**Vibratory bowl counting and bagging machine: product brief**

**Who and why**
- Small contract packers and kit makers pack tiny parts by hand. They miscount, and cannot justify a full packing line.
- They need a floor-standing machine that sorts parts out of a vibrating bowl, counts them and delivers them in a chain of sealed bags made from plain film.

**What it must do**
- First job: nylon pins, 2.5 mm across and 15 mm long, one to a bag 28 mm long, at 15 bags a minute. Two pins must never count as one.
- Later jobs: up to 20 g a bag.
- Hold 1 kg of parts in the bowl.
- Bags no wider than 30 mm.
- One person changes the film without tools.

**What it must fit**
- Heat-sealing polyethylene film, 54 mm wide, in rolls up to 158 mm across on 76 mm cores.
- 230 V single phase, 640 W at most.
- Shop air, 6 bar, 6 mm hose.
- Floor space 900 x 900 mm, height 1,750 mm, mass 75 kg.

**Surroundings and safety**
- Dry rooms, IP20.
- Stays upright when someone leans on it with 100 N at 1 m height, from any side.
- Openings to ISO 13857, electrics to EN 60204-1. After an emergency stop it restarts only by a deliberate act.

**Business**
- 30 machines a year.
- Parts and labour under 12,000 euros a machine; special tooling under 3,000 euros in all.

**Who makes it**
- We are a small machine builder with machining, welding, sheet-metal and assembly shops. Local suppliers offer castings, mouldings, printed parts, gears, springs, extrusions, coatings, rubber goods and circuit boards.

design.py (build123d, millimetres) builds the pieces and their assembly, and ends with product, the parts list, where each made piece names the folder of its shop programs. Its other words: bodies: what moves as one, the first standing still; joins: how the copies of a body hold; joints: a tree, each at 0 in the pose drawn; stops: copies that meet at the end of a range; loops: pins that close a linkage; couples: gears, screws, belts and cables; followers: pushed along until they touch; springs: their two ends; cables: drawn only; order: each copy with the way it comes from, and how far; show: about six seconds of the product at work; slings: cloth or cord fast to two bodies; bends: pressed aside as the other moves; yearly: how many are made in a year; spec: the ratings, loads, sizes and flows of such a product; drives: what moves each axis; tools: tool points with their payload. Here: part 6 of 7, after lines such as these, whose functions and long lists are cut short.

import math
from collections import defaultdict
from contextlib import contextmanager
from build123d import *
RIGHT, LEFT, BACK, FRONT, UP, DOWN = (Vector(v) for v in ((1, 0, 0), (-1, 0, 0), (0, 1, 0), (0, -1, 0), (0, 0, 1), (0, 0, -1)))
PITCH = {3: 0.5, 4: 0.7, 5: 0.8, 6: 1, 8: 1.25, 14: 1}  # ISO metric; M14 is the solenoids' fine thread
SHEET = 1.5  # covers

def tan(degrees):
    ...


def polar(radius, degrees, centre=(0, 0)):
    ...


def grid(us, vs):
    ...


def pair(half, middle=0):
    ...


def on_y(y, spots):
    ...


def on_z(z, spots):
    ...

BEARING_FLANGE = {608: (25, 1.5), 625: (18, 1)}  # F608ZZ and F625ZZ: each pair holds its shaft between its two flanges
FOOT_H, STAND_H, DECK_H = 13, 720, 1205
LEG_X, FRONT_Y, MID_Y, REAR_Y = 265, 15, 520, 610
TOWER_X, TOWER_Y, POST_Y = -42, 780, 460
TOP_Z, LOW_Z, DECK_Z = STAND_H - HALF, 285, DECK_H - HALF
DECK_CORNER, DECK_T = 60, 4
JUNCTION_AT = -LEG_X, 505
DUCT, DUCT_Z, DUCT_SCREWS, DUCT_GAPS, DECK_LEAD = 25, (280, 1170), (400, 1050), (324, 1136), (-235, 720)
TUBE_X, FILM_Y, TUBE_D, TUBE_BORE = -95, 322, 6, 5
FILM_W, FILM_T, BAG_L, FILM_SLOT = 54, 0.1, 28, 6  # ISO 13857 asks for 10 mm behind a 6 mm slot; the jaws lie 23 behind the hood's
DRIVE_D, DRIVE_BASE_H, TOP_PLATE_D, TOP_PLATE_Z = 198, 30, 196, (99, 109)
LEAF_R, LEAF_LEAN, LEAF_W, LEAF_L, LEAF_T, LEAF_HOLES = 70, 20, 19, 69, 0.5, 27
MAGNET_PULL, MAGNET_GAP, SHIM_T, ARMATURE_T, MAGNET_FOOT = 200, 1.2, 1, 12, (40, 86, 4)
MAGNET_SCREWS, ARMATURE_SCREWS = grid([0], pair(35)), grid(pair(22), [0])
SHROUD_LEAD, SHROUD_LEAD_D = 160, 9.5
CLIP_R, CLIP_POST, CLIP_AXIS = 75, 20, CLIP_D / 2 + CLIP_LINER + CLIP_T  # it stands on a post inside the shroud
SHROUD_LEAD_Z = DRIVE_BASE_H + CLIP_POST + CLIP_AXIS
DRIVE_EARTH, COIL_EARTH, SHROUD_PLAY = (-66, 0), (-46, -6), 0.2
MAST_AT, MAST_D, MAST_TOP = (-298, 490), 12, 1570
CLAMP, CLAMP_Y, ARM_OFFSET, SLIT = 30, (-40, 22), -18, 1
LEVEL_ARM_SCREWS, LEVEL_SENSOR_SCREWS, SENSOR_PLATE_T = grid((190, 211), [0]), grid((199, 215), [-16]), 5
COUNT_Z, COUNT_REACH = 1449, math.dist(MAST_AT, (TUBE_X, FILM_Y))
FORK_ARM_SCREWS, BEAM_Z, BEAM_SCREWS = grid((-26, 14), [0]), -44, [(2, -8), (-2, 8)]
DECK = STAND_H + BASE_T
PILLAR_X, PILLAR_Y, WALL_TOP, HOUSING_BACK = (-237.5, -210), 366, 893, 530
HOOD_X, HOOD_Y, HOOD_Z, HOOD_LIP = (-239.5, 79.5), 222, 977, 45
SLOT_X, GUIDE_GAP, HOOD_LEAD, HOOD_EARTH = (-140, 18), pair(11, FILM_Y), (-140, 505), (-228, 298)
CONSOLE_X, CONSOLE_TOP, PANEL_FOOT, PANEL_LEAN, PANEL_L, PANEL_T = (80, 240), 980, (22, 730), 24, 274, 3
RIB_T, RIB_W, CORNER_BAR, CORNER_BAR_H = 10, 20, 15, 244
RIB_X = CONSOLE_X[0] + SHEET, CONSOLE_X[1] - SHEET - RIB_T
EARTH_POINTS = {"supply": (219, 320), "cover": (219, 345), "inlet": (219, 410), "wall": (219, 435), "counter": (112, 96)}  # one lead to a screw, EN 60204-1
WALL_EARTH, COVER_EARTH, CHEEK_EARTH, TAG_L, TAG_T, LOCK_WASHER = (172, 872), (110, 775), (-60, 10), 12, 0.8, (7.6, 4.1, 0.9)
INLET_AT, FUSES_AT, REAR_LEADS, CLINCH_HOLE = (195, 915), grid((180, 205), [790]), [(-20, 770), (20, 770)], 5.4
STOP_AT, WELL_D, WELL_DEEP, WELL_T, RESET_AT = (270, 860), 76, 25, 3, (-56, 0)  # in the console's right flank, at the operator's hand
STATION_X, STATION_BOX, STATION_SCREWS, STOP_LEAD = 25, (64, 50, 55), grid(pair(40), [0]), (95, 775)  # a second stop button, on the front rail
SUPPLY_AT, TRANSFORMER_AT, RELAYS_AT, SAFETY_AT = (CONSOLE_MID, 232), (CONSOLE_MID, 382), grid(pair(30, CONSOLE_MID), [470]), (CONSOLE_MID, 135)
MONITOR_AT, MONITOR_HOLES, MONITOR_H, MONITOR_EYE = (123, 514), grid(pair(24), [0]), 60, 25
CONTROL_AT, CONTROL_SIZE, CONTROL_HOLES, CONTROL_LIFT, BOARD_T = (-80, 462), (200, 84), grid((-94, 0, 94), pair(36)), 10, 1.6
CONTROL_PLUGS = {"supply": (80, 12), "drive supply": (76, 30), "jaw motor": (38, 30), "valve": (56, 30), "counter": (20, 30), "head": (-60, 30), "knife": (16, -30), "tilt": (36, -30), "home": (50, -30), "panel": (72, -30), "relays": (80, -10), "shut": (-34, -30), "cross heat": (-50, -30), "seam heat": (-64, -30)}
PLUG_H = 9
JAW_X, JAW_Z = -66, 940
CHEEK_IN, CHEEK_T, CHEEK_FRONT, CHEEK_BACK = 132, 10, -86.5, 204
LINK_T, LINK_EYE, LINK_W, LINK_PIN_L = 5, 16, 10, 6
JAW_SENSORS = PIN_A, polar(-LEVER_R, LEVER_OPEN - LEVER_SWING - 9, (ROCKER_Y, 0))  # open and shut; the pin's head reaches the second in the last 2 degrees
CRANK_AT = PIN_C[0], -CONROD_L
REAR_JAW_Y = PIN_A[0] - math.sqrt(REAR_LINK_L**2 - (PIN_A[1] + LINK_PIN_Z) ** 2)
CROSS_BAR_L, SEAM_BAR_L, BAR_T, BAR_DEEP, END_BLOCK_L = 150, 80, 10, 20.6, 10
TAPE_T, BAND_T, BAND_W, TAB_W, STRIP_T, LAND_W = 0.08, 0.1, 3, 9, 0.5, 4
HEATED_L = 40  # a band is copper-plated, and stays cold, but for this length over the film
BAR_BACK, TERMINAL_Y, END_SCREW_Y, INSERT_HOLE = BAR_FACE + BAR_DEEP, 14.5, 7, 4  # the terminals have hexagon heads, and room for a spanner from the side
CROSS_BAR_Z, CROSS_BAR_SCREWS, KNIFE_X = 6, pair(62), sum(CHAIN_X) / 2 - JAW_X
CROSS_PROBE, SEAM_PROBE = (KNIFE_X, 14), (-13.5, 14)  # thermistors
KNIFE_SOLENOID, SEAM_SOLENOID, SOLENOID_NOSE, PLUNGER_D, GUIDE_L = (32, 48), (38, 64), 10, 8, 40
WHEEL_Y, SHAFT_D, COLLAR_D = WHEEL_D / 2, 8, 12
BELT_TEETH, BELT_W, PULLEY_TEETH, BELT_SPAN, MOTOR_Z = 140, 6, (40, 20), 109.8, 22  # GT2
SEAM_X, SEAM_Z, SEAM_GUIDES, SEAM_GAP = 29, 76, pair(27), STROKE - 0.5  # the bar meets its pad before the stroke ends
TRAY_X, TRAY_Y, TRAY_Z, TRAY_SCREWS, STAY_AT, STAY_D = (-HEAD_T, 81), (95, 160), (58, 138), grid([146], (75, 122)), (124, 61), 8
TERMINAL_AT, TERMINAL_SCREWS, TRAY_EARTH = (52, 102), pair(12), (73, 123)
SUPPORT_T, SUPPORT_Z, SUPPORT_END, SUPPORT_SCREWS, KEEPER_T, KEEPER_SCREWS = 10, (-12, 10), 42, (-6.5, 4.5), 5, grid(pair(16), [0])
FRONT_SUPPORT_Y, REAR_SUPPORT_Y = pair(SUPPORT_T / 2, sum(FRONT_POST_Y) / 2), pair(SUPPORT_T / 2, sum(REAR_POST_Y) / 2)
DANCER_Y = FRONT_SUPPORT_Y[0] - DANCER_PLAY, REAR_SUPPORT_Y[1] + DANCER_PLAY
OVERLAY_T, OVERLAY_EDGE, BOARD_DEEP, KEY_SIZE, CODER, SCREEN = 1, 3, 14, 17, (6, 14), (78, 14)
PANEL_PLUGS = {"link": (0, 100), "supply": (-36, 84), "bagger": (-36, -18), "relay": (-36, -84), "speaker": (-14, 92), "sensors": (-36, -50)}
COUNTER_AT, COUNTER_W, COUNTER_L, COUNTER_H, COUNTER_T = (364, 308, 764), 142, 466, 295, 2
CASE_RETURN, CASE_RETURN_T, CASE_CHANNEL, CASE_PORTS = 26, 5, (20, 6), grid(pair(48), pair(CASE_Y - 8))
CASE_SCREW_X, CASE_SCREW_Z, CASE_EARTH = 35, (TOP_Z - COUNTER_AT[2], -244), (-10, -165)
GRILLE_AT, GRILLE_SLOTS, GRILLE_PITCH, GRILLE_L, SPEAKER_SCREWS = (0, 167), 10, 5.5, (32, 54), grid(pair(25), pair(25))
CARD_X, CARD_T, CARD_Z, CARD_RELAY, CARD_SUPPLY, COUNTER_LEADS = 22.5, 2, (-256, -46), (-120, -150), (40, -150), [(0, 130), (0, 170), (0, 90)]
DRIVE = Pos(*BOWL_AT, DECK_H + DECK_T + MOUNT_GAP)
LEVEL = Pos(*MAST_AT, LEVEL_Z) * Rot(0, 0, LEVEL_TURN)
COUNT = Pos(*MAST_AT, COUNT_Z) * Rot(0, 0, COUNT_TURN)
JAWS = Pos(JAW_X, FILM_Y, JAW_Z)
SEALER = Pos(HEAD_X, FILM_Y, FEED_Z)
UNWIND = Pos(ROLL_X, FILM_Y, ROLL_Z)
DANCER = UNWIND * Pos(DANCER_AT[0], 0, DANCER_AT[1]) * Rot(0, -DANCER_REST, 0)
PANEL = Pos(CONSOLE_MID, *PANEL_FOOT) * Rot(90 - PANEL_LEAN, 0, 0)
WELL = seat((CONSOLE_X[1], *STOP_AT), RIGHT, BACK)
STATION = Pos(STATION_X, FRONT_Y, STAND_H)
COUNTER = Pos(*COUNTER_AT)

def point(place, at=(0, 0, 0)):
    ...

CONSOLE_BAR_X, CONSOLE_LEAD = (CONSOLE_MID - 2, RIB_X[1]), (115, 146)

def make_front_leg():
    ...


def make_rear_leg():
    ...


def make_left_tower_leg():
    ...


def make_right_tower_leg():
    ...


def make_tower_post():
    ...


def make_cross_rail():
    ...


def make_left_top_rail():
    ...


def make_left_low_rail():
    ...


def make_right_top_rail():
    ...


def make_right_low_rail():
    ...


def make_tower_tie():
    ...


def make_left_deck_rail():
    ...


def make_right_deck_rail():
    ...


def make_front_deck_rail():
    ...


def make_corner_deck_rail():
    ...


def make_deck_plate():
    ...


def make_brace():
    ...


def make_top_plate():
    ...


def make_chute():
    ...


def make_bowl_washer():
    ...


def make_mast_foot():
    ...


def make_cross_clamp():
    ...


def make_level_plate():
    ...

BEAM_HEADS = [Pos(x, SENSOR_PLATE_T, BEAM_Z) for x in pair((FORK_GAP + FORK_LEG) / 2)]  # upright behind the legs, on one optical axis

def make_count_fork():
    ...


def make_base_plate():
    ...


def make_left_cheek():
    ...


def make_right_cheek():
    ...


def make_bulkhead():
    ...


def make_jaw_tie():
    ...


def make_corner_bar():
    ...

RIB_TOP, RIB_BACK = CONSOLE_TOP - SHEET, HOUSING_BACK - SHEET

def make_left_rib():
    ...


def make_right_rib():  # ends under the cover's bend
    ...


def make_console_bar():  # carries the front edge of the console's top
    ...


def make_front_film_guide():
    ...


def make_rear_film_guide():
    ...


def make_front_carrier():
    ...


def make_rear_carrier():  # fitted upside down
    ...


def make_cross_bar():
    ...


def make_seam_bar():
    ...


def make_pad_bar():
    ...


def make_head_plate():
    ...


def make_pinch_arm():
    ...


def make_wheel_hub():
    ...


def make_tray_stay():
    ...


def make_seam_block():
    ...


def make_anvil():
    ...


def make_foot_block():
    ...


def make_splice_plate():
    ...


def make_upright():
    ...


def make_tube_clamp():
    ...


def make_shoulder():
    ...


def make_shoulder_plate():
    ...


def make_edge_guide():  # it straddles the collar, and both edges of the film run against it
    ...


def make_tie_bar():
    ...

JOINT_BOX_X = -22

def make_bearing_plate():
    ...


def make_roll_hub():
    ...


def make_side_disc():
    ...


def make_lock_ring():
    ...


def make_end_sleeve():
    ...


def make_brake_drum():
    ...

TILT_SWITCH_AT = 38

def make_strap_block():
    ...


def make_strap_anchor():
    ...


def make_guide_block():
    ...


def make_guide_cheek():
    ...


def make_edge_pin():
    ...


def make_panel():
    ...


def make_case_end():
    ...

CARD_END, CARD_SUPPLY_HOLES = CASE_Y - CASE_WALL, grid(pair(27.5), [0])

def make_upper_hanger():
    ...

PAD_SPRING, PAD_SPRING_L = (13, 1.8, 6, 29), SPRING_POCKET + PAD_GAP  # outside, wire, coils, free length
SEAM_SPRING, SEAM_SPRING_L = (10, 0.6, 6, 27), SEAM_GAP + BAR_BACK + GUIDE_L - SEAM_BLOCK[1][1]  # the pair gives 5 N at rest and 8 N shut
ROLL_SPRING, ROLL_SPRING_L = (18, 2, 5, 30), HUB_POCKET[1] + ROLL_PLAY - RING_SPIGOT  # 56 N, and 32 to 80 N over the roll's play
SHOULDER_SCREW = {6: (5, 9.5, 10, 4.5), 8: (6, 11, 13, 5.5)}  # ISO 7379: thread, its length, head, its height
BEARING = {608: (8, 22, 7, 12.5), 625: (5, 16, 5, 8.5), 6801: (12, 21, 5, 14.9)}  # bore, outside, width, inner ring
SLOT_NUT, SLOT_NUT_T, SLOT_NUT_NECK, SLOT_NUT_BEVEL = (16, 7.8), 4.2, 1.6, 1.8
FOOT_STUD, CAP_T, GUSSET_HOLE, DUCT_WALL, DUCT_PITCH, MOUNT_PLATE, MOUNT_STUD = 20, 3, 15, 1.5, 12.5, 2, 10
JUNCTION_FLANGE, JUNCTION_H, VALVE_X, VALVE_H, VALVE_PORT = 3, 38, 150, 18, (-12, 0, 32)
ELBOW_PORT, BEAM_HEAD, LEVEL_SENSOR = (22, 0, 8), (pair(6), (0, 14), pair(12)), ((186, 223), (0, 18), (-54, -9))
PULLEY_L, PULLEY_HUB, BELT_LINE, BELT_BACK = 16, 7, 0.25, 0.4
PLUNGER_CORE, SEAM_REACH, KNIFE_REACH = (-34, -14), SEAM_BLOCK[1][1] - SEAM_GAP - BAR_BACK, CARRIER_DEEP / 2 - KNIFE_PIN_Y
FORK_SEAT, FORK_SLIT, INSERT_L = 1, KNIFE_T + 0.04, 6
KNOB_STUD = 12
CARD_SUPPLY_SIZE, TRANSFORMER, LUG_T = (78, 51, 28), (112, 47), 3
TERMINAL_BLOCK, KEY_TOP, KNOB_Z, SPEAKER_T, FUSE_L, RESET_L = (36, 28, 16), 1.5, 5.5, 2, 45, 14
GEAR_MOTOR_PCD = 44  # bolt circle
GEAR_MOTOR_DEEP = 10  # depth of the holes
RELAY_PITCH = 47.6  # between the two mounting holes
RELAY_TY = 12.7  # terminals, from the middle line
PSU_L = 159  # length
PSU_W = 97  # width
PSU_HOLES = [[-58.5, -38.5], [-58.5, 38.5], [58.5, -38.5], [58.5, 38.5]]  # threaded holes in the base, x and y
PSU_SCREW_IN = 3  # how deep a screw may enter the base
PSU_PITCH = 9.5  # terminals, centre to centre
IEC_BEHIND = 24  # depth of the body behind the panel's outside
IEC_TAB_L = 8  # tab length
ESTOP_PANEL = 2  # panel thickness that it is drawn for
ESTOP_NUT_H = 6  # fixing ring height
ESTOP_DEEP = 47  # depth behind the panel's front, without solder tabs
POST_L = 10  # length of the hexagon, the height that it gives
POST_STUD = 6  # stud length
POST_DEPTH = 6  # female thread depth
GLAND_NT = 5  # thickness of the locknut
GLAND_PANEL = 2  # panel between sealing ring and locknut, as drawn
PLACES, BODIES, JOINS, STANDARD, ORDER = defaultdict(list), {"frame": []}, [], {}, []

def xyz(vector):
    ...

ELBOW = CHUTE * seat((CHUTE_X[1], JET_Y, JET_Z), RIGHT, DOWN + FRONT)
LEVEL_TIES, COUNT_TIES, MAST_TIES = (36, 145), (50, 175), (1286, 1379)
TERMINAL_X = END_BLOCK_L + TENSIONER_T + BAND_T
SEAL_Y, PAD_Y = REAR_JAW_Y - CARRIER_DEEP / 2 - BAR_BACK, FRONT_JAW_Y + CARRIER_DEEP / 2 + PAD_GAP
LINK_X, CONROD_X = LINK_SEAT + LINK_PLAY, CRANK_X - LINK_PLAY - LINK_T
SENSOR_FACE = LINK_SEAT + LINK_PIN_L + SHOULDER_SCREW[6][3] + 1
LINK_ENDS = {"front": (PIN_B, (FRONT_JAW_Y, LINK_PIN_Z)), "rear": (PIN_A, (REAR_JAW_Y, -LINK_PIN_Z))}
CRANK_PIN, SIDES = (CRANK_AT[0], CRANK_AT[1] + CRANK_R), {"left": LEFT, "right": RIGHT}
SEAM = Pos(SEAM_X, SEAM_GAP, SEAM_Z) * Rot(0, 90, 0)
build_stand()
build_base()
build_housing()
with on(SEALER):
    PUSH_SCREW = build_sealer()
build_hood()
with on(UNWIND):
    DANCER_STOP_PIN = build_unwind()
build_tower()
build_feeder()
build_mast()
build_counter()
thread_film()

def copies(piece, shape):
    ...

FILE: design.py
# ======== What each piece is

BLUE, GREY, PALE, DARK = "#232463 paint", "#62656a paint", "#cfd1cf paint", "#44484a plastic"


def made(material, finish, *names, **more):
    return {name: {"folder": name.lower().replace(" ", "_"), "material": material, "finish": finish, **more} for name in names}


def bought(what, material, finish, grams=None, threads=(), **more):
    return {"bought": what, "material": material, "finish": finish, **({"grams": grams} if grams else {}), **({"threads": list(threads)} if threads else {}), **more}


def male(d, start, end, pitch=None):
    return [{"male": True, "d": d, "pitch": pitch or PITCH[d], "from": [0, 0, start], "to": [0, 0, end]}]


def female(d, face, depth, spots, pitch=None):
    return [{"male": False, "d": d, "pitch": pitch or PITCH[d], "from": xyz(at), "to": xyz(Vector(at) - face * depth)} for at in spots]


def shoulder_screw(d, length):
    m, thread_length = SHOULDER_SCREW[d][:2]
    return bought(f"shoulder screw {d} x {length}, M{m}, ISO 7379, 12.9", "alloy steel 12.9", "steel", None, male(m, 0, -thread_length))


def bush(size):
    return bought(f"sintered bronze bush {size}", "sintered bronze", "bronze")


def timing_pulley(teeth, hub):
    return bought(f"timing pulley GT2, {teeth} teeth, 6 mm belt, bore 8", "aluminium 6061", "aluminium", None, female(4, RIGHT, hub - SHAFT_D / 2, [(hub, 0, PULLEY_HUB / 2)]))


MAGNET, MOUNT, DUCT_NAME = f"vibrator solenoid: AC magnet with flat armature, 230 V half-wave, 80 VA, {MAGNET_PULL} N", "rubber buffer mount 20 x 20 M6, 55 Shore A, two studs 10 mm", "slotted wiring duct 25 x 25 with lid"
GEAR_MOTOR, STEPPER = "planetary gear motor 56 mm, 24 V, 60 rpm, 5 N m", "stepper motor size 23, round, 90 long, 24 V, 2 A, 1.2 N m"
KNIFE_COIL = "tubular push solenoid 32 x 48 with return spring, 24 V 48 W at 25 % duty, stroke 6, 50 N, forked plunger"
SEAM_COIL = "tubular push solenoid 38 x 64, plain push rod, 24 V 48 W to pull in, 17 W continuous, stroke 6, 25 N at its start, 50 N over the last 0.5 mm at 17 W"
P_CLIP = "rubber-lined P-clip 5 x 12, DIN 3016, for an M5 screw"
LATCH, STOP, POT = "over-centre cam clamp with red grip, 200 N", "emergency stop button 22 mm, 40 mm head, twist release, 2 NC", "rotary potentiometer 16 mm, 10k linear, D shaft 15, M7"
PSU, RELAY = "enclosed power supply 24 V 150 W, 6.5 A, 159 x 97 x 30", "solid state relay 40 A, MOSFET output for 1 to 48 V AC, control 3 to 32 V DC"
FUSE, RESET = "panel fuse holder 6.3 x 32, 250 V 30 A, with fuse T 12.5 A", "push button for a 7 mm hole, 1 NO, 24 V 1 A"
GLAND = "cable gland M16 x 1.5, cable 4.5 to 10 mm, nylon, IP68"
INLET = "IEC appliance inlet with switch and fuse, C14, 10 A, screwed, fuse T 4 A"
FRONT_STOP = "emergency stop button in a flanged housing 92 x 50 x 55, 40 mm head, twist release, 2 NC"

PIECES = {
    **made("aluminium 6063-T6", "aluminium", "Front leg", "Rear leg", "Left tower leg", "Right tower leg", "Tower post", "Cross rail", "Left top rail", "Left low rail", "Right top rail", "Right low rail"),
    **made("aluminium 6063-T6", "aluminium", "Tower tie", "Left deck rail", "Right deck rail", "Front deck rail", "Corner deck rail"),
    **made("aluminium 6063-T6", PALE, "Case end"),
    **made("aluminium 6061-T6", "aluminium", "Deck plate", "Brace", "Top plate", "Chute", "Bowl washer", "Mast foot", "Cross clamp", "Level plate", "Count fork"),
    **made("aluminium 6061-T6", "aluminium", "Base plate", "Left cheek", "Right cheek", "Bulkhead", "Jaw tie", "Corner bar", "Left rib", "Right rib", "Console bar", "Front film guide", "Rear film guide"),
    **made("aluminium 6061-T6", "aluminium", "Front carrier", "Rear carrier", "Cross bar", "Seam bar", "Pad bar", "Head plate", "Pinch arm", "Wheel hub", "Tray stay", "Seam block", "Anvil"),
    **made("aluminium 6061-T6", "aluminium", "Foot block", "Splice plate", "Upright", "Tube clamp", "Shoulder", "Shoulder plate", "Tie bar", "Bearing plate", "Roll hub", "Side disc", "Lock ring"),
    **made("aluminium 6061-T6", "aluminium", "End sleeve", "Brake drum", "Strap block", "Strap anchor", "Guide block", "Guide cheek", "Edge pin", "Panel", "Upper hanger", "Lower hanger", "Counter bracket"),
    **made("aluminium 6061-T6", GREY, "Head post", "Front roll post", "Rear roll post", "Front support", "Rear support", "Front dancer arm", "Rear dancer arm"),
    **made("aluminium 6061-T6", "black anodised aluminium", "Motor plate"),
    **made("aluminium 5052-H32", "aluminium", "Ramp", "Counter panel", "Counter floor", "Card"),
    **made("aluminium 5052-H32", PALE, "Case side"),
    **made("steel DC01", BLUE, "Front wall", "Left cover", "Rear wall", "Hood", "Hood ridge", "Console side", "Console cover", "Head cover", "Jaw guard", "Belt guard"),
    **made("steel DC01", "#d9dbdd paint", "Shroud"),
    **made("steel DC01", "#2b2c2e paint", "Terminal tray"),
    **made("steel DC01", "zinc steel", "Leaf spacer", "Gap shim"),
    **made("mild steel S235", "zinc steel", "Drive base", "Spring block"),
    **made("mild steel S235", "blackened steel", "Front link", "Rear link", "Conrod", "Lever"),
    **made("steel C45", "blackened steel", "Rocker shaft", "Crank"),
    **made("stainless steel 303", "stainless steel", "Feed shaft", "Pinch shaft", "Head rod", "Spindle", "Dancer tie", "Dancer roller", "Guide roller", "Mast", "Level arm", "Count arm"),
    **made("stainless steel 304", "stainless steel", "Fill tube", "Funnel"),
    **made("spring steel", "blackened steel", "Leaf spring", flexible=True),
    **made("spring steel", "steel", "Pad spring", "Seam spring"),
    **made("tool steel O1", "steel", "Knife"),
    **made("brass C360", "brass", "Feed gear"),
    **made("phenolic laminate", "#6b3d22 plastic", "End block"),
    **made("silicone", "#a5452f rubber", "Cross strip", "Seam strip", "Cross pad", "Seam pad"),
    **made("rubber NBR", "black rubber", "Tyre"),
    **made("PA12", "#1b1c1b plastic", "Bowl"),
    **made("PA12", "#b4b7b2 plastic", "Bezel"),
    **made("acrylic", DARK, "Panel overlay", "Counter overlay"),
    **made("FR4", "green", "Control board", "Panel board", "Counter board"),
    **made("steel DC01", BLUE, "Rear hood", "Hatch"),
    **made("stainless spring steel 301", "stainless steel", "Band spring", flexible=True),
    **made("PA12", "#d9b310 plastic", "Stop well"),
    **made("PA12", "#1b1c1b plastic", "Nip guard", "Bag funnel"),
    **made("brass C360", "brass", "Relieved bush", "Edge guide"),
    **made("spring steel", "steel", "Roll spring"),
    **STANDARD,
    **{f"Bearing 6801 {name} ring": {"bought": "BEARING 6801", "finish": "steel"} for name in ("outer", "inner")},
    **{f"Bearing {size} {name} ring": bought("flanged ball bearing F{}ZZ, {} x {} x {}, flange {} x {}".format(size, *BEARING[size][:3], *BEARING_FLANGE[size]), "bearing steel", "steel", weight)
       for size, grams in ((608, (9, 4)), (625, (3.8, 1.4))) for name, weight in zip(("outer", "inner"), grams)},
    "Lock washer M4": bought("spring lock washer M4, DIN 127 B, 4.1 x 7.6 x 0.9", "spring steel", "zinc steel", 0.2),
    "Lead clip": bought(P_CLIP, "mild steel", "zinc steel", 4.2),
    "Lead clip liner": bought(P_CLIP, "rubber EPDM", "black rubber", 0.6, flexible=True),
    **{f"Hammer nut M{m}": bought(f"hammer nut for profile 30, slot 8, M{m}, steel", "mild steel", "zinc steel", 3.2, female(m, UP, SLOT_NUT_NECK + SLOT_NUT_T, [(0, 0, SLOT_NUT_NECK)])) for m in (4, 6)},
    # Heads and threads to ISO 7379; the 6 mm shoulders are a screw maker's stock length, shorter than the standard's table.
    **{f"Shoulder screw {d}x{length}": shoulder_screw(d, length) for d, length in ((6, 6), (8, 6), (8, 16), (8, 40))},
    **{f"Bush {size}": bush(size.replace("x", " x ")) for size in ("6x10x5", "8x12x12", "8x12x16", "8x12x20")},
    **{f"Grommet {panel}": bought(f"rubber grommet for a 20 mm hole, 20 x 15, {panel} mm panel", "rubber", "black rubber", 1.9, flexible=True) for panel in (SHEET, COUNTER_T, DECK_T)},
    "Lead grommet": bought("rubber grommet for a 9.5 mm hole, 9.5 x 5.5, 1 mm panel", "rubber", "black rubber", 0.5, flexible=True),
    **{name: bought(f"impulse sealing band 3 x 0.1, nickel-chromium, made to length with welded tabs, {length} between their holes, copper-plated but for {HEATED_L} mm {where}, {ohms} ohm, 22 A 71 W in pulses", "nichrome", "steel", flexible=True)
       for name, length, where, ohms in (("Upper cross band", 200, "on the left", 0.17), ("Lower cross band", 200, "on the right", 0.17), ("Seam band", 130, "in the middle", 0.16))},
    "Terminal insert": bought("press-in insert M3 x 6 for thermosets, knurled brass, for a 4 mm hole", "brass", "brass", None, female(3, UP, INSERT_L, [(0, 0, 0)])),
    "Thermistor": bought("NTC thermistor 10k in a ring lug M3, 5 V 0.5 mA", "copper and epoxy", "tin", 1),
    **{f"{kind} tape": bought(f"non-stick glass-cloth tape {TAPE_T} mm, self-adhesive along its edges, cut to length", "fabric", "#8a6a3c plastic", flexible=True) for kind in ("Cross", "Seam")},
    "Flanged bush": bought("flanged sintered bush 10 x 16 x 10, flange 22 x 3", "sintered bronze", "bronze"),
    "Ball bush": bought("linear ball bush 12 x 21 x 30, standard, 410 N", "bearing steel", "ground steel", 32),
    "Guide rod": bought("linear shaft 12 h6 x 192, hardened and ground", "hardened shaft steel", "ground steel"),
    "Spacer 8x12x4": bought("spacer sleeve 8 x 12 x 4, steel", "mild steel", "zinc steel"),
    **{f"Spacer 5x10x{length}": bought(f"round spacer M5 x {length}, bore 5.3, outside 10, aluminium", "aluminium", "aluminium") for length in (7, 20)},
    "Spacer 4x8x18": bought("round spacer M4 x 18, bore 4.3, outside 8, aluminium", "aluminium", "aluminium"),
    "Gland body": bought(GLAND, "PA6", "light grey plastic", 3.3, male(16, 1, -7, 1.5)),
    "Gland seal": bought(GLAND, "rubber", "black rubber", 1),
    "Gland dome nut": bought(GLAND, "PA6", "light grey plastic", 2.1),
    "Gland locknut": bought(GLAND, "PA6", "light grey plastic", 1.3, female(16, UP, GLAND_NT, [(0, 0, -GLAND_PANEL)], 1.5)),
    "Board post": bought("male-female hexagon standoff M3 x 10 + 6, 5.5 across flats, brass", "brass", "brass", 2.23, male(3, -0.75, -POST_STUD) + female(3, UP, POST_DEPTH, [(0, 0, POST_L)])),
    "Levelling foot": bought("levelling foot, fixed base M8 x 20, base 30, 100 kg", "zinc steel", "chrome", None, male(8, 0, FOOT_STUD)),
    "End cap": bought("end cap for profile 30 x 30", "PA6", "#2a2b2b plastic"),
    "Gusset": bought("angle bracket 28 x 28 for profile 30", "aluminium A380", "aluminium"),
    "Gusset cap": bought("cover cap for angle bracket 28 x 28", "PA6", "#2a2b2b plastic"),
    "Duct": bought(DUCT_NAME, "PVC", "#7d8081 plastic"),
    "Duct lid": bought(DUCT_NAME, "PVC", "#7d8081 plastic", flexible=True),
    "Tie mount": bought("cable tie mount with quarter-turn foot for slot 8", "PA6", "white plastic"),
    "Cable tie": bought("cable tie 2.5 x 100, nylon, 80 N", "PA6", "white plastic", flexible=True),
    "Mount stud": bought(MOUNT, "zinc steel", "zinc steel", 6.5, male(6, 0, -MOUNT_STUD)),
    "Mount rubber": bought(MOUNT, "rubber NR", "black rubber", 6),
    **{f"{name} lining": bought(f"feeder lining 1 mm, polyurethane, self-adhesive, trimmed to the {name.lower()}", "polyurethane rubber", "black rubber", flexible=True) for name in ("Track", "Chute")},
    "Magnet": bought(MAGNET, "electrical steel and copper", "blackened steel", 1250),
    "Armature": bought(MAGNET, "electrical steel", "blackened steel", 190, female(5, UP, ARMATURE_T, on_z(0, ARMATURE_SCREWS))),
    "Air elbow": bought("push-in elbow with throttle M5, 6 mm tube, 10 bar", "brass", "nickel", 14, male(5, 0, -4)),
    "Air valve": bought("pneumatic solenoid valve 2/2, 6 mm push-in, 24 V DC 2 W, closed at rest", "aluminium", "black plastic", 95),
    "Deck connector": bought("industrial connector, 12 poles, 250 V 10 A, with hood", "zinc", "#55575a paint", 90),
    "Beam head": bought("through-beam light barrier head, light band 20 mm, 24 V 0.5 W, PNP", "zinc", "black plastic", 15, female(3, FRONT, 8, on_y(0, BEAM_SCREWS))),

    "Level sensor": bought("diffuse light sensor, 24 V 1 W, PNP", "zinc", "#4b4c48 plastic", 60, female(4, FRONT, 13, on_y(0, LEVEL_SENSOR_SCREWS))),
    "Home sensor": bought("inductive proximity sensor M8 x 1, 24 V 0.3 W, PNP", "brass", "nickel", 12, male(8, 0, 30, 1)),
    "Shut sensor": bought("inductive proximity sensor M8 x 1, flush, 24 V 0.3 W, PNP", "brass", "nickel", 12, male(8, 0, 30, 1)),
    "Tilt switch": bought("tilt switch, 24 V 0.1 A", "ABS", "grey plastic", 6),
    "Cable joint": bought("in-line cable connector, 2 poles, with fixing eye", "PA6", "#a9aaa6 plastic", 3),
    "Jaw gearbox": bought(GEAR_MOTOR, "steel and zinc", "steel", 799.5, female(5, UP, GEAR_MOTOR_DEEP, [(*polar(GEAR_MOTOR_PCD / 2, 45 + 90 * k), 0) for k in range(4)])),
    "Jaw motor": bought(GEAR_MOTOR, "zinc steel", "grey zinc steel", 900),
    "Jaw gearbox shaft": bought(GEAR_MOTOR, "steel C45", "steel", 35.3),
    "Stepper": bought(STEPPER, "steel", "#1e1f1f paint", 1000, female(5, UP, 5, on_z(0, grid(pair(23.57), pair(23.57))))),
    "Stepper cap": bought(STEPPER, "aluminium", "aluminium", 50),
    "Stepper shaft": bought(STEPPER, "steel C45", "steel", 12),
    "Pulley 40": timing_pulley(40, 8.9),
    "Pulley 20": timing_pulley(20, 7.9),
    "Feed belt": bought(f"timing belt round-tooth 2 mm, {BELT_W} wide, endless, {2 * BELT_TEETH} long, {BELT_TEETH} teeth", "rubber", "black rubber", 2.1, flexible=True),
    "Seam solenoid": bought(SEAM_COIL, "steel and copper", "zinc steel", 430, male(14, 0, SOLENOID_NOSE)),
    "Seam plunger": bought(SEAM_COIL, "steel", "steel", 55),
    "Knife solenoid": bought(KNIFE_COIL, "steel and copper", "zinc steel", 210, male(14, 0, SOLENOID_NOSE)),
    "Knife plunger": bought(KNIFE_COIL, "steel", "steel", 45, female(3, BACK, (PLUNGER_D - FORK_SLIT) / 2, [(0, -FORK_SLIT / 2, KNIFE_REACH)])),
    "Latch base": bought(LATCH, "zinc steel", "zinc steel"),
    "Latch lever": bought(LATCH, "zinc steel", "zinc steel"),
    "Latch grip": bought(LATCH, "PVC", "#7a1f2e plastic"),
    "Spindle knob": bought("fluted knob 19 with stud M6 x 12", "bakelite and steel", "black plastic", 9, male(6, 0, -KNOB_STUD)),
    "Thumb screw": bought("knurled thumb screw M4 x 10, high head 16", "stainless steel", "stainless steel", None, male(4, 0, -10)),
    "Brake strap": bought("brake webbing 16 x 1, cut to length", "fabric", "#3d4448 plastic", flexible=True),
    "Power supply": bought(PSU, "aluminium", "aluminium", 480, female(3, DOWN, PSU_SCREW_IN, on_z(0, PSU_HOLES))),
    "Power supply cover": bought(PSU, "PC", "clear", 2),
    "Counter supply": bought("mains power supply 230 V to 24 V, 25 W, in a metal case", "aluminium", "aluminium", 170, female(3, DOWN, 3, on_z(0, CARD_SUPPLY_HOLES))),
    "Transformer": bought("toroidal sealing transformer 230 V to 9 V and 5 V, 15 A each, 210 VA, with thermal fuse", "electrical steel and copper", "black plastic", 1900),
    "Relay base": bought(RELAY, "aluminium", "aluminium", 20.5),
    "Relay body": bought(RELAY, "white plastic, potted", "white plastic", 75),
    "Relay terminals": bought(RELAY, "brass, nickel plated", "nickel", 7.6),
    "Relay lamp": bought(RELAY, "clear red plastic", "red plastic", 0.01),
    "Bowl controller": bought("thyristor module for vibratory feeders, half-wave, 230 V 6 A, set by 24 V pulses", "plastic, potted, on an aluminium base", "white plastic", 100),
    "Safety relay": bought("safety relay 24 V DC 2 W, two channels, monitored manual reset, 3 NO 250 V 8 A", "PA6", "yellow plastic", 190),
    "Heater monitor": bought("current monitoring relay with current transformer, 2 to 60 A AC, delay 0.1 to 10 s, 24 V DC 1 W, 1 NC", "PA6", "grey plastic", 90),
    "Fuse holder": bought(FUSE, "bakelite", "black plastic", 12, male(12, -0.5, -10, 1)),
    "Fuse holder nut": bought(FUSE, "PA6", "black plastic", 1, female(12, UP, 4, [(0, 0, 4)], 1)),
    "Reset button": bought(RESET, "PA6", "blue plastic", 4, male(7, 1, 7, 0.75)),
    "Reset button nut": bought(RESET, "brass", "nickel", 0.8, female(7, UP, 2, [(0, 0, 2)], 0.75)),
    "Earth tag": bought("ring terminal M4, 2.5 mm2", "copper", "tin"),
    "Mains inlet": bought(INLET, "PA6", "black plastic", 28),
    "Mains switch": bought(INLET, "PC", "red plastic", 1.5),
    "Stop button": bought(STOP, "PA6", "black plastic", 14, male(22, -13, -0.5, 1.5)),
    "Stop button head": bought(STOP, "PA6", "red plastic", 14),
    "Stop button nut": bought(STOP, "PA6", "grey plastic", 4, female(22, UP, ESTOP_NUT_H, [(0, 0, -ESTOP_PANEL)], 1.5)),
    "Stop button contacts": bought(STOP, "PA6", "grey plastic", 28),
    "Front stop": bought(FRONT_STOP, "ABS", "yellow plastic", 110),
    "Front stop head": bought(FRONT_STOP, "PA6", "red plastic", 14),
    "Terminal block": bought("terminal block, 15 poles, 4 mm2, 450 V, 32 A", "PA6", "#dcdbd0 plastic", 35, female(3, DOWN, 8, on_z(0, grid(TERMINAL_SCREWS, [0])))),
    "Key": bought("key switch 17 x 17 with lamp, for circuit boards, 24 V 50 mA", "PBT", "#55595c plastic", 2.5),
    **{f"Coding switch {n}": bought(f"BCD coding switch, {n} of 6 x 14, for circuit boards", "PC", "black plastic", 1.5 * n) for n in (1, 3)},
    "Display": bought("character LCD module, 20 x 2, 5 V", "glass and FR4", "#7fa596 plastic", 30),
    "Lamp": bought("LED 5 mm red on a spacer, 2 V 10 mA", "epoxy", "red plastic", 0.5),
    "Pot": bought(POT, "zinc steel", "zinc steel", 6.5, male(7, 1, 7, 0.75)),
    "Pot shaft": bought(POT, "aluminium", "aluminium", 1.4),
    "Pot nut": bought(POT, "brass", "nickel", 0.8, female(7, UP, 2, [(0, 0, 2)], 0.75)),
    "Knob": bought("control knob 13 x 15, push-on, 6 mm D shaft", "ABS", "black plastic", 1.5),
    "Speaker": bought("loudspeaker 64 x 64, four holes, 8 ohm, 0.5 W", "ABS and steel", "black plastic", 45),
    "Film roll": bought("roll of heat-sealing film, 54 wide", "LDPE", "white plastic", prop=True),
    "Film web": bought("heat-sealing film, 54 wide", "LDPE", "clear", prop=True, flexible=True),
    "Bag chain": bought("heat-sealing film, folded and sealed into bags", "LDPE", "clear", prop=True, flexible=True),
    "Counted pin": bought("plastic pin 2.5 x 15", "PA6", "#d5dc55 plastic", prop=True),
}


def hinge(name, on_body, moves, at, axis, **more):
    return {"name": name, "type": "hinge", "on": on_body, "moves": moves, "at": xyz(at), "axis": xyz(axis), **more}


def slide(name, on_body, moves, at, axis, **more):
    return {**hinge(name, on_body, moves, at, axis, **more), "type": "slide"}


def loop(a, b, at):
    return {"between": [a, b], "at": xyz(point(JAWS, at)), "axis": xyz(RIGHT)}


def spring(copy, start, end):
    place, length = PLACES[copy[:-2]][int(copy[-1]) - 1], {"Pad": PAD_SPRING_L, "Seam": SEAM_SPRING_L, "Roll": ROLL_SPRING_L}[copy.split()[0]]
    return {"copy": copy, "from": [start, xyz(place.position)], "to": [end, xyz(point(place, (0, 0, length)))]}


def leaf(k):
    return {"copy": f"Leaf spring-{k}", **{end: [body, xyz(point(PLACES["Leaf spring"][k - 1], (0, LEAF_T / 2, z)))] for end, body, z in (("from", "frame", -LEAF_HOLES), ("to", "bowl", LEAF_HOLES))}}


LINKS = [(f"{name} {jaw} link", f"{jaw} jaw", side.X * (LINK_X + LINK_T / 2), ends) for jaw, ends in LINK_ENDS.items() for name, side in SIDES.items()]
BOWL_TWIST, PINCH_OPEN, PAD_YIELD = 1, 1.1, 5  # a pad yields 1.5 on the film, and more on a trapped part
JAW_TRAVEL = {"front": 17.3, "rear": 18.4}
BOWL_TORQUE = round(MAGNET_PULL * tan(LEAF_LEAN) * LEAF_R / 1000, 1)  # N m


def one_bag(d):
    """The degrees that a roller turns while the film moves on by one bag."""
    return round(math.degrees(2 * BAG_L / d))


# ======== Cables

BLACK, LIGHT, RED, ORANGE, WHITE, EARTH = "black rubber", "#a9aaa6 plastic", "#a5281e plastic", "#d0702a plastic", "white plastic", "#8fae2a plastic"


def cable(d, finish, *stations):
    """A cable through points; one that rides on another body than the frame is (body, point)."""
    bodies, spots = zip(*[(s[0], Vector(s[1])) if isinstance(s, tuple) and isinstance(s[0], str) else ("frame", Vector(s)) for s in stations])
    ways = [b - a for a, b in zip(spots, spots[1:])]
    return {"d": d, "finish": finish, "through": [[body, xyz(at), xyz((a + b).normalized())] for body, at, a, b in zip(bodies, spots, ways[:1] + ways, ways + ways[-1:])]}


def run(place, *spots, body="frame"):
    return [(body, point(place, at)) for at in spots]


def plug(name):
    """The way up from a plug of the control board."""
    return run(Pos(*CONTROL_AT, DECK + CONTROL_LIFT + BOARD_T) * Pos(*CONTROL_PLUGS[name]), (0, 0, PLUG_H), (0, 0, PLUG_H + 12))


def cheek_way(y, z):
    """Through the windows of the right cheek and the left rib, toward the console."""
    return [(JAW_X + CHEEK_IN - 12, y, z), (RIB_X[0] + RIB_T + 8, y, z)]


def supply_terminal(k):
    """L, N, earth, two minus and two plus."""
    return run(Pos(*SUPPLY_AT, DECK) * Rot(0, 0, 90), *[(PSU_L / 2 + x, -PSU_W / 2 + 3 + (k + 0.5) * PSU_PITCH, z) for x, z in ((-6, 19.5), (4, 19.5), (9, 32))])


def relay_terminal(k, mains, side):
    return run(Pos(*RELAYS_AT[k], DECK) * Rot(0, 0, 90), *[((-1 if mains else 1) * (RELAY_PITCH / 2 + 0.5), side * RELAY_TY, z) for z in (18, 30)])


def safety_terminal(x):
    return run(Pos(*SAFETY_AT, DECK), (x, 0, 50), (x, 0, 62))


def earth_point(name):
    """The way up from one of the base plate's earth screws."""
    x, y = EARTH_POINTS[name]
    return [(x, y + TAG_L, DECK + 2), (x, y + TAG_L + 5, DECK + 10)]


def panel_plug(name, place=PANEL):
    return run(place * Pos(*PANEL_PLUGS[name], -BOARD_DEEP - BOARD_T), (0, 0, -PLUG_H), (0, 0, -PLUG_H - 12))


def band_lead(side, z):
    """From a terminal of a cross band, over the rear carrier, with slack for the jaw's travel."""
    x = side * (CROSS_BAR_L / 2 + TERMINAL_X + 2)
    return run(JAWS, (x, SEAL_Y + TERMINAL_Y, z), (x + side * 4, SEAL_Y + 14, z + 6), (x + side * 2, SEAL_Y + 17, 20), (x - side * 8, REAR_JAW_Y, 23), (x - side * 14, REAR_JAW_Y + 28, 16), body="rear jaw")


def fused(k, *onward):
    """From a winding through its fuse and the eye of the heater monitor to its relay."""
    (x, z), (eye_x, eye_y), shift = FUSES_AT[k], MONITOR_AT, 4 * k - 2
    feed = cable(3, RED, (TRANSFORMER_AT[0] + 20 * k, TRANSFORMER_AT[1] + 30, DECK + TRANSFORMER[1]), (x - 14, 432, z - 6), (x - 2, 466, z - 3), (x, HOUSING_BACK - FUSE_L, z))
    eye = [(eye_x + u, eye_y + shift, DECK + MONITOR_EYE) for u in (30, 17, -17)]
    return feed, cable(3, RED, (x, 500, z - 5.5), (x - 6, 508 + shift, 765), *eye, (97 - shift, 507 + shift, 754), (98 - shift, 488, 766 + shift), *onward)


def terminal_wire(finish, x, *onward):
    """From the front of the head's terminal block."""
    face = TRAY_Y[1] - SHEET - TERMINAL_BLOCK[2]
    return cable(2, finish, *run(SEALER, (TERMINAL_AT[0] + x, face, TERMINAL_AT[1] - 9), (TERMINAL_AT[0] + x, face - 8, TERMINAL_AT[1] - 12)), *onward)


INLET_TABS, CONNECTOR_TOP = HOUSING_BACK - IEC_BEHIND - IEC_TAB_L, DECK_H + DECK_T + JUNCTION_H
TIE_LOOP, SEAM_TERMINAL = MAST_D / 2 + 2, SEAM_BAR_L / 2 + TERMINAL_X + 2
FORK_BACK = COUNT * Pos(COUNT_REACH, ARM_OFFSET + MAST_D / 2 + SENSOR_PLATE_T + 7, 0)
DRIVE_TAG, COIL_TAG = Vector(DRIVE_EARTH) + FRONT * TAG_L, Vector(COIL_EARTH) + BACK * TAG_L
COIL_LEAD = -21, 12, SHROUD_LEAD_Z
CARD_FACE = COUNTER * Pos(CARD_X, 0, 0)


def counter_entry(k, x=0):
    return run(COUNTER * Pos(x, COUNTER_LEADS[k][1], -COUNTER_H), (0, 0, -32), (0, 0, -20), (0, 0, 8), (0, 0, 18))


def rear_entry(k, x=0):
    return [(REAR_LEADS[k][0] + x, HOUSING_BACK + y, REAR_LEADS[k][1]) for y in (-16, -6, 24, 32)]


def to_deck(shift):
    """Along the stand, up the duct and over the deck; shift lays two cables side by side."""
    way = [(355, 480, 390), (315, 600, 345), (285, 636, 326), *[(x, 638, 320) for x in (240, 0, -170)], (-222, 660, 318), *[(-237, y, DUCT_GAPS[0]) for y in (735, 768)],
           *[(-237, TOWER_Y, z) for z in (DUCT_GAPS[0] + 20, 400, 1060, DUCT_GAPS[1] - 20)], (-237, 770, DUCT_GAPS[1]), (-237, 756, DUCT_GAPS[1] + 4), (-236, 732, 1156), *[(*DECK_LEAD, z) for z in (DECK_Z, DECK_H, DECK_H + 12)],
           (-250, 680, 1224), (-265, 600, 1218), (-265, 545, 1224)]
    return [Vector(at) + Vector(1, 1, 1) * shift for at in way] + [(JUNCTION_AT[0] + shift, JUNCTION_AT[1] + 13, CONNECTOR_TOP - 20 + shift)]


def head_way(x, y, terminal):
    """Up through the hood to the head's terminal block."""
    return [*[(HOOD_LEAD[0] + x, HOOD_LEAD[1] + y, z) for z in (HOOD_Z - 40, HOOD_Z - 10, HOOD_Z + 15)], (-122 + x, 496 + y, 1050), (-90 + terminal, 474, 1088),
            *run(SEALER, (TERMINAL_AT[0] + terminal, 150, TERMINAL_AT[1] - TERMINAL_BLOCK[1] / 2))]


CABLES = [
    # mains and earth
    cable(5, BLACK, (INLET_AT[0] + 4, INLET_TABS, INLET_AT[1] + 14), (201, 470, 922), (212, 400, 850), (206, 335, 795), *supply_terminal(0)[::-1]),
    cable(5, BLACK, (INLET_AT[0] - 4, INLET_TABS, INLET_AT[1] + 14), (191, 470, 922), (198, 400, 840), (202, 330, 800), (205, 200, 800), *safety_terminal(43)[::-1]),
    cable(2.5, EARTH, (INLET_AT[0], INLET_TABS, INLET_AT[1] - 11.5), (197, 474, 898), (219, 436, 850), (221, 428, 775), *earth_point("inlet")[::-1]),
    cable(2.5, EARTH, *supply_terminal(2), (198, 326, 766), (215, 338, 754), *earth_point("supply")[::-1]),
    cable(2.5, EARTH, (WALL_EARTH[0], RIB_BACK - 2, WALL_EARTH[1] + TAG_L), (176, 522, 892), (196, 522, 884), (221, 523, 868), (223, 522, 812), (221, 490, 772), (220, 458, 752), *earth_point("wall")[::-1]),
    cable(2.5, EARTH, *earth_point("counter"), (110, 114, 770), (112, 122, 790), *safety_terminal(-43)[::-1]),  # the earth core of the counter's feed, from the end of its sheath
    # The console cover's lead is 370 long and the hood's 300: they stay on while the covers slide off, which takes 290 and 170.
    cable(2.5, EARTH, (CONSOLE_X[1] - SHEET - 2, COVER_EARTH[0] + TAG_L, COVER_EARTH[1]), (230, 140, 777), (222, 175, 795), (221, 215, 800), (221, 245, 770), (221, 275, 745), (221, 300, 765), (221, 322, 800),
          (221, 350, 805), (221, 366, 775), *earth_point("cover")[::-1]),
    cable(2.5, EARTH, (HOOD_EARTH[0], HOOD_EARTH[1] + TAG_L, HOOD_Z - SHEET - 2), (-230, 335, 968), (-232, 351, 956), (-232, 345, 941), (-232, 320, 937), (-232, 265, 937), (-231, 246, 946), (-229, 250, 962), (-224, 275, 965),
          (-218, 305, 964), (-215, 321, 957), (-213, 308, 949), *run(JAWS, (-CHEEK_IN - CHEEK_T - 2, CHEEK_EARTH[0] + TAG_L, CHEEK_EARTH[1]))),
    cable(2, EARTH, *run(SEALER, (TRAY_EARTH[0] - TAG_L, TRAY_Y[1] - SHEET - 2, TRAY_EARTH[1]), (52, 153, 125), (44, 150, 123), (41, 150, TERMINAL_AT[1] + TERMINAL_BLOCK[1] / 2))),
    cable(5, BLACK, *safety_terminal(36), (194, 200, 805), (180, 320, 790), (TRANSFORMER_AT[0] + 10, TRANSFORMER_AT[1] - 30, DECK + TRANSFORMER[1])),
    cable(7, BLACK, *safety_terminal(-43), (112, 170, 812), (110, 400, 805), (108, 480, 795), *cheek_way(496, 786)[::-1], (34, 500, 778), *rear_entry(1), (36, 574, 765), (80, 582, 756), (200, 582, 748), (290, 580, 738), (350, 570, 670), (364, 564, 600), (366, 562, 520), (366, 562, 437), (366, 550, 407), (366, 520, 395), (365, 490, 407), *counter_entry(1), *run(CARD_FACE, (-22, 130, -190), (-20, 95, -150), (-17, CARD_SUPPLY[0] + 33, CARD_SUPPLY[1]))),
    # stop circuit and 24 V
    cable(4, LIGHT, *run(WELL, (0, 14, -WELL_DEEP - ESTOP_DEEP), (-4, 14, -WELL_DEEP - ESTOP_DEEP - 16)), (132, 220, 858), (124, 165, 822), *safety_terminal(-36)[::-1]),
    cable(4, LIGHT, *run(STATION, (0, 31, 22), (2, 43, 24)), (42, 80, 757), (64, 90, 771), (CONSOLE_X[0] + 1, *STOP_LEAD), (97, 108, 783), (101, 145, 803), (102, 190, 830), (109, 228, 848), (130, 256, 852),
          *run(WELL, (-4, -14, -WELL_DEEP - ESTOP_DEEP - 16), (0, -14, -WELL_DEEP - ESTOP_DEEP))),
    *[cable(2, finish, *run(WELL * Pos(*RESET_AT), (0, side, -RESET_L), (0, side, -RESET_L - 14)), (192 + side, 185, 850 + side), (184 + side, 142, 820), (SAFETY_AT[0] + 24 + side, SAFETY_AT[1], DECK + 75))
      for finish, side in ((RED, -2.5), (WHITE, 2.5))],
    cable(4, LIGHT, (*MONITOR_AT, DECK + MONITOR_H), (126, 508, 800), (134, 470, 803), (136, 400, 803), (160, 220, 812), (172, 160, 824), (172, 140, 816), (SAFETY_AT[0] + 12, SAFETY_AT[1], DECK + 75)),
    cable(4, RED, *supply_terminal(6), (140, 308, 774), (150, 220, 800), (160, 160, 822), (160, 140, 816), (SAFETY_AT[0], SAFETY_AT[1], DECK + 75)),
    cable(4, RED, (SAFETY_AT[0] - 15, SAFETY_AT[1], DECK + 75), (145, 140, 816), (140, 170, 822), (120, 400, 795), (112, 470, 780), *cheek_way(484, 772)[::-1], *plug("drive supply")[::-1]),
    cable(5, LIGHT, *supply_terminal(4), (150, 330, 782), (128, 400, 786), (114, 458, 772), *cheek_way(474, 764)[::-1], *plug("supply")[::-1]),
    # the bagger's drives, heaters and sensors
    cable(5, BLACK, *plug("jaw motor"), *cheek_way(476, 788), (180, 462, 795), (218, 452, 812), (230, 456, 828), (233, 472, 832), (233, FILM_Y + CRANK_AT[0] - 2, JAW_Z + CRANK_AT[1] - 17)),
    cable(4, BLACK, *run(JAWS, (KNIFE_X, REAR_JAW_Y + 52, -KNIFE_SOLENOID[0] / 2), (KNIFE_X, REAR_JAW_Y + 54, -32), body="rear jaw"), (-100, 445, 870), (-72, 450, 805), *plug("knife")[::-1]),
    cable(2, WHITE, *run(JAWS * Pos(CROSS_PROBE[0], SEAL_Y + CROSS_PROBE[1], CROSS_BAR_Z + BAR_T / 2 + 2), (14, 0, 0), (22, 0, 2), (28, 8, 7), (30, 40, 7), body="rear jaw"), (-72, 432, 925), (-84, 440, 860), (-122, 436, 795), *plug("cross heat")[::-1]),
    cable(2, WHITE, *run(SEALER * SEAM * Pos(*SEAM_PROBE, BAR_T / 2 + 2), (14, 0, 0), (21, 0, 3), (25, 4, 12), body="seam bar"), *run(SEALER, (53, 45, 68), (53, 105, 84), (46, 132, TERMINAL_AT[1] - 1), (45, 142.5, TERMINAL_AT[1]))),
    cable(2.5, WHITE, *plug("seam heat"), (-142, 480, 830), *head_way(0.5, 5.5, -2)),
    cable(3, LIGHT, *plug("relays"), *cheek_way(456, 764), (112, 478, 764), *relay_terminal(0, False, 1)[::-1]),
    cable(3, LIGHT, *relay_terminal(0, False, -1), (160, 494, 762), *relay_terminal(1, False, 1)[::-1]),
    *fused(0, (120, 470, 772), (140, 452, 768), *relay_terminal(0, True, -1)[::-1]),
    *fused(1, (125, 476, 777), (170, 454, 770), *relay_terminal(1, True, 1)[::-1]),
    cable(3, RED, *band_lead(1, CROSS_BAR_Z), (5, 432, 905), (15, 440, 830), *cheek_way(443, 782), *relay_terminal(0, True, 1)[::-1]),
    cable(3, BLACK, *band_lead(-1, -CROSS_BAR_Z), (-135, 432, 905), (-90, 438, 830), (10, 446, 802), *cheek_way(450, 792), (124, 432, 790), (TRANSFORMER_AT[0] - 24, TRANSFORMER_AT[1] + 20, DECK + TRANSFORMER[1])),
    cable(3, RED, *run(JAWS * Pos(0, SEAL_Y + TERMINAL_Y, 0), (87.5, 0, -CROSS_BAR_Z), (91, -2, -14), (70, -4, -17), (-70, -4, -17), (-92, -8, -14), (-92, -7, 2), (-87.5, 0, CROSS_BAR_Z), body="rear jaw")),
    cable(8, BLACK, *plug("head"), (-140, 500, 850), *head_way(-2.5, 0, -8)),
    cable(3.5, RED, *relay_terminal(1, True, -1), (170, 452, 790), *cheek_way(464, 793)[::-1], (-60, 490, 830), *head_way(3.8, -2, 4)),
    cable(3.5, BLACK, (TRANSFORMER_AT[0], TRANSFORMER_AT[1] + 34, DECK + TRANSFORMER[1]), (156, 430, 790), (130, 462, 796), *cheek_way(469, 794)[::-1], (-60, 495, 830), *head_way(3.8, 2, 11)),
    *[terminal_wire(finish, x, (-80 + x / 2, 455, 1103), (-72, 452 + x / 4, 1084)) for finish, x in ((ORANGE, 14), (WHITE, 7), (RED, 0), (BLACK, -7))],
    cable(3, BLACK, *run(SEALER, (SEAM_X, 104, SEAM_Z + SEAM_SOLENOID[0] / 2), (SEAM_X + 2, 114, SEAM_Z + 28), (38, 130, TERMINAL_AT[1] + 2), (38, 142.5, TERMINAL_AT[1]))),
    *[cable(3, RED, *run(SEALER * Pos(SEAM_X, SEAM_GAP + TERMINAL_Y, SEAM_Z), (0, 0, k * SEAM_TERMINAL), (11, 0, k * (SEAM_TERMINAL + 2)), body="seam bar"), *run(SEALER, (53, 40, SEAM_Z + k * 46), (58, 100, 95 + k * 16), (59, 142.5, TERMINAL_AT[1] + k * 9))) for k in (-1, 1)],
    *[cable(3, BLACK, *run(JAWS, (SENSOR_FACE + 30, *at), (SENSOR_FACE + 42, *at)), (118, y + 11, 890), (116, y - 1, 810), (108, y - 2, z + 6), *cheek_way(y, z)[::-1], *onward, *plug(name)[::-1])
      for name, at, y, z, onward in (("home", JAW_SENSORS[0], 441, 770, []), ("shut", JAW_SENSORS[1], 440, 777, [(-80, 436, 782)]))],
    cable(6, LIGHT, *panel_plug("link"), (150, 170, 850), (104, 300, 815), (102, 420, 775), *cheek_way(447, 758)[::-1], *plug("panel")[::-1]),
    cable(4, LIGHT, *plug("tilt"), *cheek_way(457, 778), (116, 430, 800), (118, 250, 880), *[(*CONSOLE_LEAD, z) for z in (950, CONSOLE_TOP + 5)], (118, 146, 1015), (124, 146, 1040), *run(UNWIND, (JOINT_BOX_X - 11, sum(FRONT_SUPPORT_Y) / 2, SUPPORT_Z[0] - 3))),
    cable(4, LIGHT, *run(UNWIND, (JOINT_BOX_X + 11, sum(FRONT_SUPPORT_Y) / 2, SUPPORT_Z[0] - 3)), (175, 146, 1036), (197, 146, 1022), (215, 146, 1030), *run(DANCER, (TILT_SWITCH_AT - 8, DANCER_Y[0] + 4, -5), body="dancer")),
    cable(3.5, BLACK, *plug("valve"), *rear_entry(0, 4), (20, 590, 765), (110, 596, 785), (150, 606, 782), (VALVE_X + 8, REAR_Y, STAND_H + 46)),
    # the counter, the bowl and its sensors
    cable(5, LIGHT, *plug("counter"), *rear_entry(0, -3), (-10, 582, 745), (60, 640, 730), (235, 642, 660), (265, 642, 560), (292, 630, 470), (312, 580, 425), (345, 470, 410), *counter_entry(0, -3), *run(COUNTER, (-25, 100, -120)), *panel_plug("bagger", COUNTER)[::-1]),
    cable(4, RED, *run(CARD_FACE, (-19, CARD_SUPPLY[0] + 33, CARD_SUPPLY[1] + 12), (-22, 90, -136), (-25, 80, -70)), *panel_plug("supply", COUNTER)[::-1]),
    cable(5, BLACK, *run(CARD_FACE, (-19, CARD_SUPPLY[0] + 33, CARD_SUPPLY[1] - 12), (-26, 88, -168), (-34, 70, -195), (-34, -70, -200), (-22, CARD_RELAY[0] + RELAY_TY, CARD_RELAY[1] - 45), (-19, CARD_RELAY[0] + RELAY_TY, CARD_RELAY[1] - 24))),
    cable(3, LIGHT, *panel_plug("relay", COUNTER), *run(CARD_FACE, (-34, -100, -100), (-18, CARD_RELAY[0] + RELAY_TY, CARD_RELAY[1] + 24))),
    *[cable(1.5, finish, *panel_plug("speaker", COUNTER * Pos(x / 4, 0, 0)), *run(COUNTER, (x / 2 - 8, 135, -34), (x, GRILLE_AT[1] - 10, -COUNTER_T - 16))) for finish, x in ((RED, -5), (BLACK, 5))],
    cable(4, BLACK, *panel_plug("sensors", COUNTER), *run(COUNTER, (-8, 112, -120)), *counter_entry(0, 3)[::-1], *to_deck(2.5)),

    cable(7, BLACK, *run(CARD_FACE, (-20, CARD_RELAY[0] - RELAY_TY, CARD_RELAY[1] - 26), (-22, CARD_RELAY[0] - RELAY_TY, CARD_RELAY[1] - 48), (-34, -90, -228), (-26, 50, -235)), *counter_entry(2)[::-1], (362, 425, 405), *to_deck(-1.5)),
    cable(2.5, EARTH, *run(CARD_FACE, (-19, CARD_SUPPLY[0] + 33, CARD_SUPPLY[1] - 6), (-38, 80, -152), (-42, 40, -150), (-38, -190, -145)), *run(COUNTER, (CASE_EARTH[0], CASE_CHANNEL[1] - CARD_END + 2, CASE_EARTH[1] + TAG_L))),
    cable(5, BLACK, *run(DRIVE, COIL_LEAD, *[(*polar(r, SHROUD_LEAD), SHROUD_LEAD_Z) for r in (55, *pair(8, CLIP_R), 92, 99, 108)]), (-259, 586, 1274), (-266, 560, 1272), (-267, 522, 1262), (JUNCTION_AT[0], JUNCTION_AT[1] + 4, CONNECTOR_TOP)),
    cable(2, EARTH, *run(DRIVE, COIL_TAG + UP * (DRIVE_BASE_H + 2), (-45, 12, 38), (-38, 13, 47), Vector(COIL_LEAD) + DOWN * 3.5)),
    cable(2, EARTH, *run(DRIVE, DRIVE_TAG + UP * (DRIVE_BASE_H + 2), (-74, -15, 44), (-82, -12, 65)), *run(DRIVE, (-74, -15, 86), DRIVE_TAG + UP * (TOP_PLATE_Z[0] - 2), body="bowl")),
    cable(4, BLACK, *run(LEVEL * Pos(0, ARM_OFFSET, 0), (LEVEL_SENSOR[0][0], 2, -14), (LEVEL_TIES[1], 0, -TIE_LOOP), (90, 0, -TIE_LOOP - 1.5), (LEVEL_TIES[0], 0, -TIE_LOOP), (LEVEL_TIES[0] - 4, 0, -TIE_LOOP - 1), (22, 2, -24)), (-270, 494, 1470), (-272, 492, 1428), *[(*polar(TIE_LOOP, -45, MAST_AT), z) for z in (MAST_TIES[1] + 12, *MAST_TIES[::-1])], (-284, 490, 1250), (JUNCTION_AT[0] - 10, JUNCTION_AT[1] - 5, CONNECTOR_TOP - 24)),
    cable(4, BLACK, *run(FORK_BACK, point(BEAM_HEADS[0], (0, -SENSOR_PLATE_T, 12)), (-34, 0, -5), (-44, -3, 15)), *run(COUNT * Pos(0, ARM_OFFSET, 0), (COUNT_TIES[1] + 12, 0, TIE_LOOP + 1.5), (COUNT_TIES[1], 0, TIE_LOOP), (110, 0, TIE_LOOP + 2), *[(COUNT_TIES[0] - x, 0, TIE_LOOP) for x in (0, 5)], (30, -11, 3), (18, -6, -28)), (-297, 476, 1378), (-284, 478, 1329), (-272, 484, 1291), (JUNCTION_AT[0] - 3, JUNCTION_AT[1] - 5, CONNECTOR_TOP)),
    cable(3, BLACK, *run(FORK_BACK, point(BEAM_HEADS[1], (0, -SENSOR_PLATE_T, 12)), (14, 1, -5), (-8, 1, 14), (-42, -2, 15))),
    # air for the jet
    cable(6, "clear", *run(ELBOW, (ELBOW_PORT[0] - 10, 0, ELBOW_PORT[2]), ELBOW_PORT, (ELBOW_PORT[0] + 10, 0, ELBOW_PORT[2]), body="bowl"), (-40, 455, 1335), (-36, 470, 1290), (-22, 500, 1240), (-10, 530, 1180), (20, 600, 1047), (46, 610, 958), (115, 610, 820), *run(Pos(VALVE_X, REAR_Y, STAND_H) * Pos(*VALVE_PORT), (0, 0, 20), (0, 0, 2), (0, 0, -10))),
]

if __name__ == "__main__":
    assembly = Compound(children=[
        *copies("Front leg", make_front_leg()),  # Front leg
        *copies("Rear leg", make_rear_leg()),  # Rear leg
        *copies("Left tower leg", make_left_tower_leg()),  # Left tower leg
        *copies("Right tower leg", make_right_tower_leg()),  # Right tower leg
        *copies("Tower post", make_tower_post()),  # Tower post
        *copies("Cross rail", make_cross_rail()),  # Cross rail
        *copies("Left top rail", make_left_top_rail()),  # Left top rail
        *copies("Left low rail", make_left_low_rail()),  # Left low rail
        *copies("Right top rail", make_right_top_rail()),  # Right top rail
        *copies("Right low rail", make_right_low_rail()),  # Right low rail
        *copies("Tower tie", make_tower_tie()),  # Tower tie
        *copies("Left deck rail", make_left_deck_rail()),  # Left deck rail
        *copies("Right deck rail", make_right_deck_rail()),  # Right deck rail
        *copies("Front deck rail", make_front_deck_rail()),  # Front deck rail
        *copies("Corner deck rail", make_corner_deck_rail()),  # Corner deck rail
        *copies("Case end", make_case_end()),  # Case end
        *copies("Deck plate", make_deck_plate()),  # Deck plate
        *copies("Brace", make_brace()),  # Brace
        *copies("Top plate", make_top_plate()),  # Top plate
        *copies("Chute", make_chute()),  # Chute
        *copies("Bowl washer", make_bowl_washer()),  # Bowl washer
        *copies("Mast foot", make_mast_foot()),  # Mast foot
        *copies("Cross clamp", make_cross_clamp()),  # Cross clamp
        *copies("Level plate", make_level_plate()),  # Level plate
        *copies("Count fork", make_count_fork()),  # Count fork
        *copies("Base plate", make_base_plate()),  # Base plate
        *copies("Left cheek", make_left_cheek()),  # Left cheek
        *copies("Right cheek", make_right_cheek()),  # Right cheek
        *copies("Bulkhead", make_bulkhead()),  # Bulkhead
        *copies("Jaw tie", make_jaw_tie()),  # Jaw tie
        *copies("Corner bar", make_corner_bar()),  # Corner bar
        *copies("Left rib", make_left_rib()),  # Left rib
        *copies("Right rib", make_right_rib()),  # Right rib
        *copies("Console bar", make_console_bar()),  # Console bar
        *copies("Front film guide", make_front_film_guide()),  # Front film guide
        *copies("Rear film guide", make_rear_film_guide()),  # Rear film guide
        *copies("Front carrier", make_front_carrier()),  # Front carrier
        *copies("Rear carrier", make_rear_carrier()),  # Rear carrier
        *copies("Cross bar", make_cross_bar()),  # Cross bar
        *copies("Seam bar", make_seam_bar()),  # Seam bar
        *copies("Pad bar", make_pad_bar()),  # Pad bar
        *copies("Head plate", make_head_plate()),  # Head plate
        *copies("Pinch arm", make_pinch_arm()),  # Pinch arm
        *copies("Wheel hub", make_wheel_hub()),  # Wheel hub
        *copies("Tray stay", make_tray_stay()),  # Tray stay
        *copies("Seam block", make_seam_block()),  # Seam block
        *copies("Anvil", make_anvil()),  # Anvil
        *copies("Foot block", make_foot_block()),  # Foot block
        *copies("Splice plate", make_splice_plate()),  # Splice plate
        *copies("Upright", make_upright()),  # Upright
        *copies("Tube clamp", make_tube_clamp()),  # Tube clamp
        *copies("Shoulder", make_shoulder()),  # Shoulder
        *copies("Shoulder plate", make_shoulder_plate()),  # Shoulder plate
        *copies("Edge guide", make_edge_guide()),  # Edge guide
        *copies("Tie bar", make_tie_bar()),  # Tie bar
        *copies("Bearing plate", make_bearing_plate()),  # Bearing plate
        *copies("Roll hub", make_roll_hub()),  # Roll hub
        *copies("Side disc", make_side_disc()),  # Side disc
        *copies("Lock ring", make_lock_ring()),  # Lock ring
        *copies("End sleeve", make_end_sleeve()),  # End sleeve
        *copies("Brake drum", make_brake_drum()),  # Brake drum
        *copies("Strap block", make_strap_block()),  # Strap block
        *copies("Strap anchor", make_strap_anchor()),  # Strap anchor
        *copies("Guide block", make_guide_block()),  # Guide block
        *copies("Guide cheek", make_guide_cheek()),  # Guide cheek
        *copies("Edge pin", make_edge_pin()),  # Edge pin
        *copies("Panel", make_panel()),  # Panel
        *copies("Upper hanger", make_upper_hanger()),  # Upper hanger
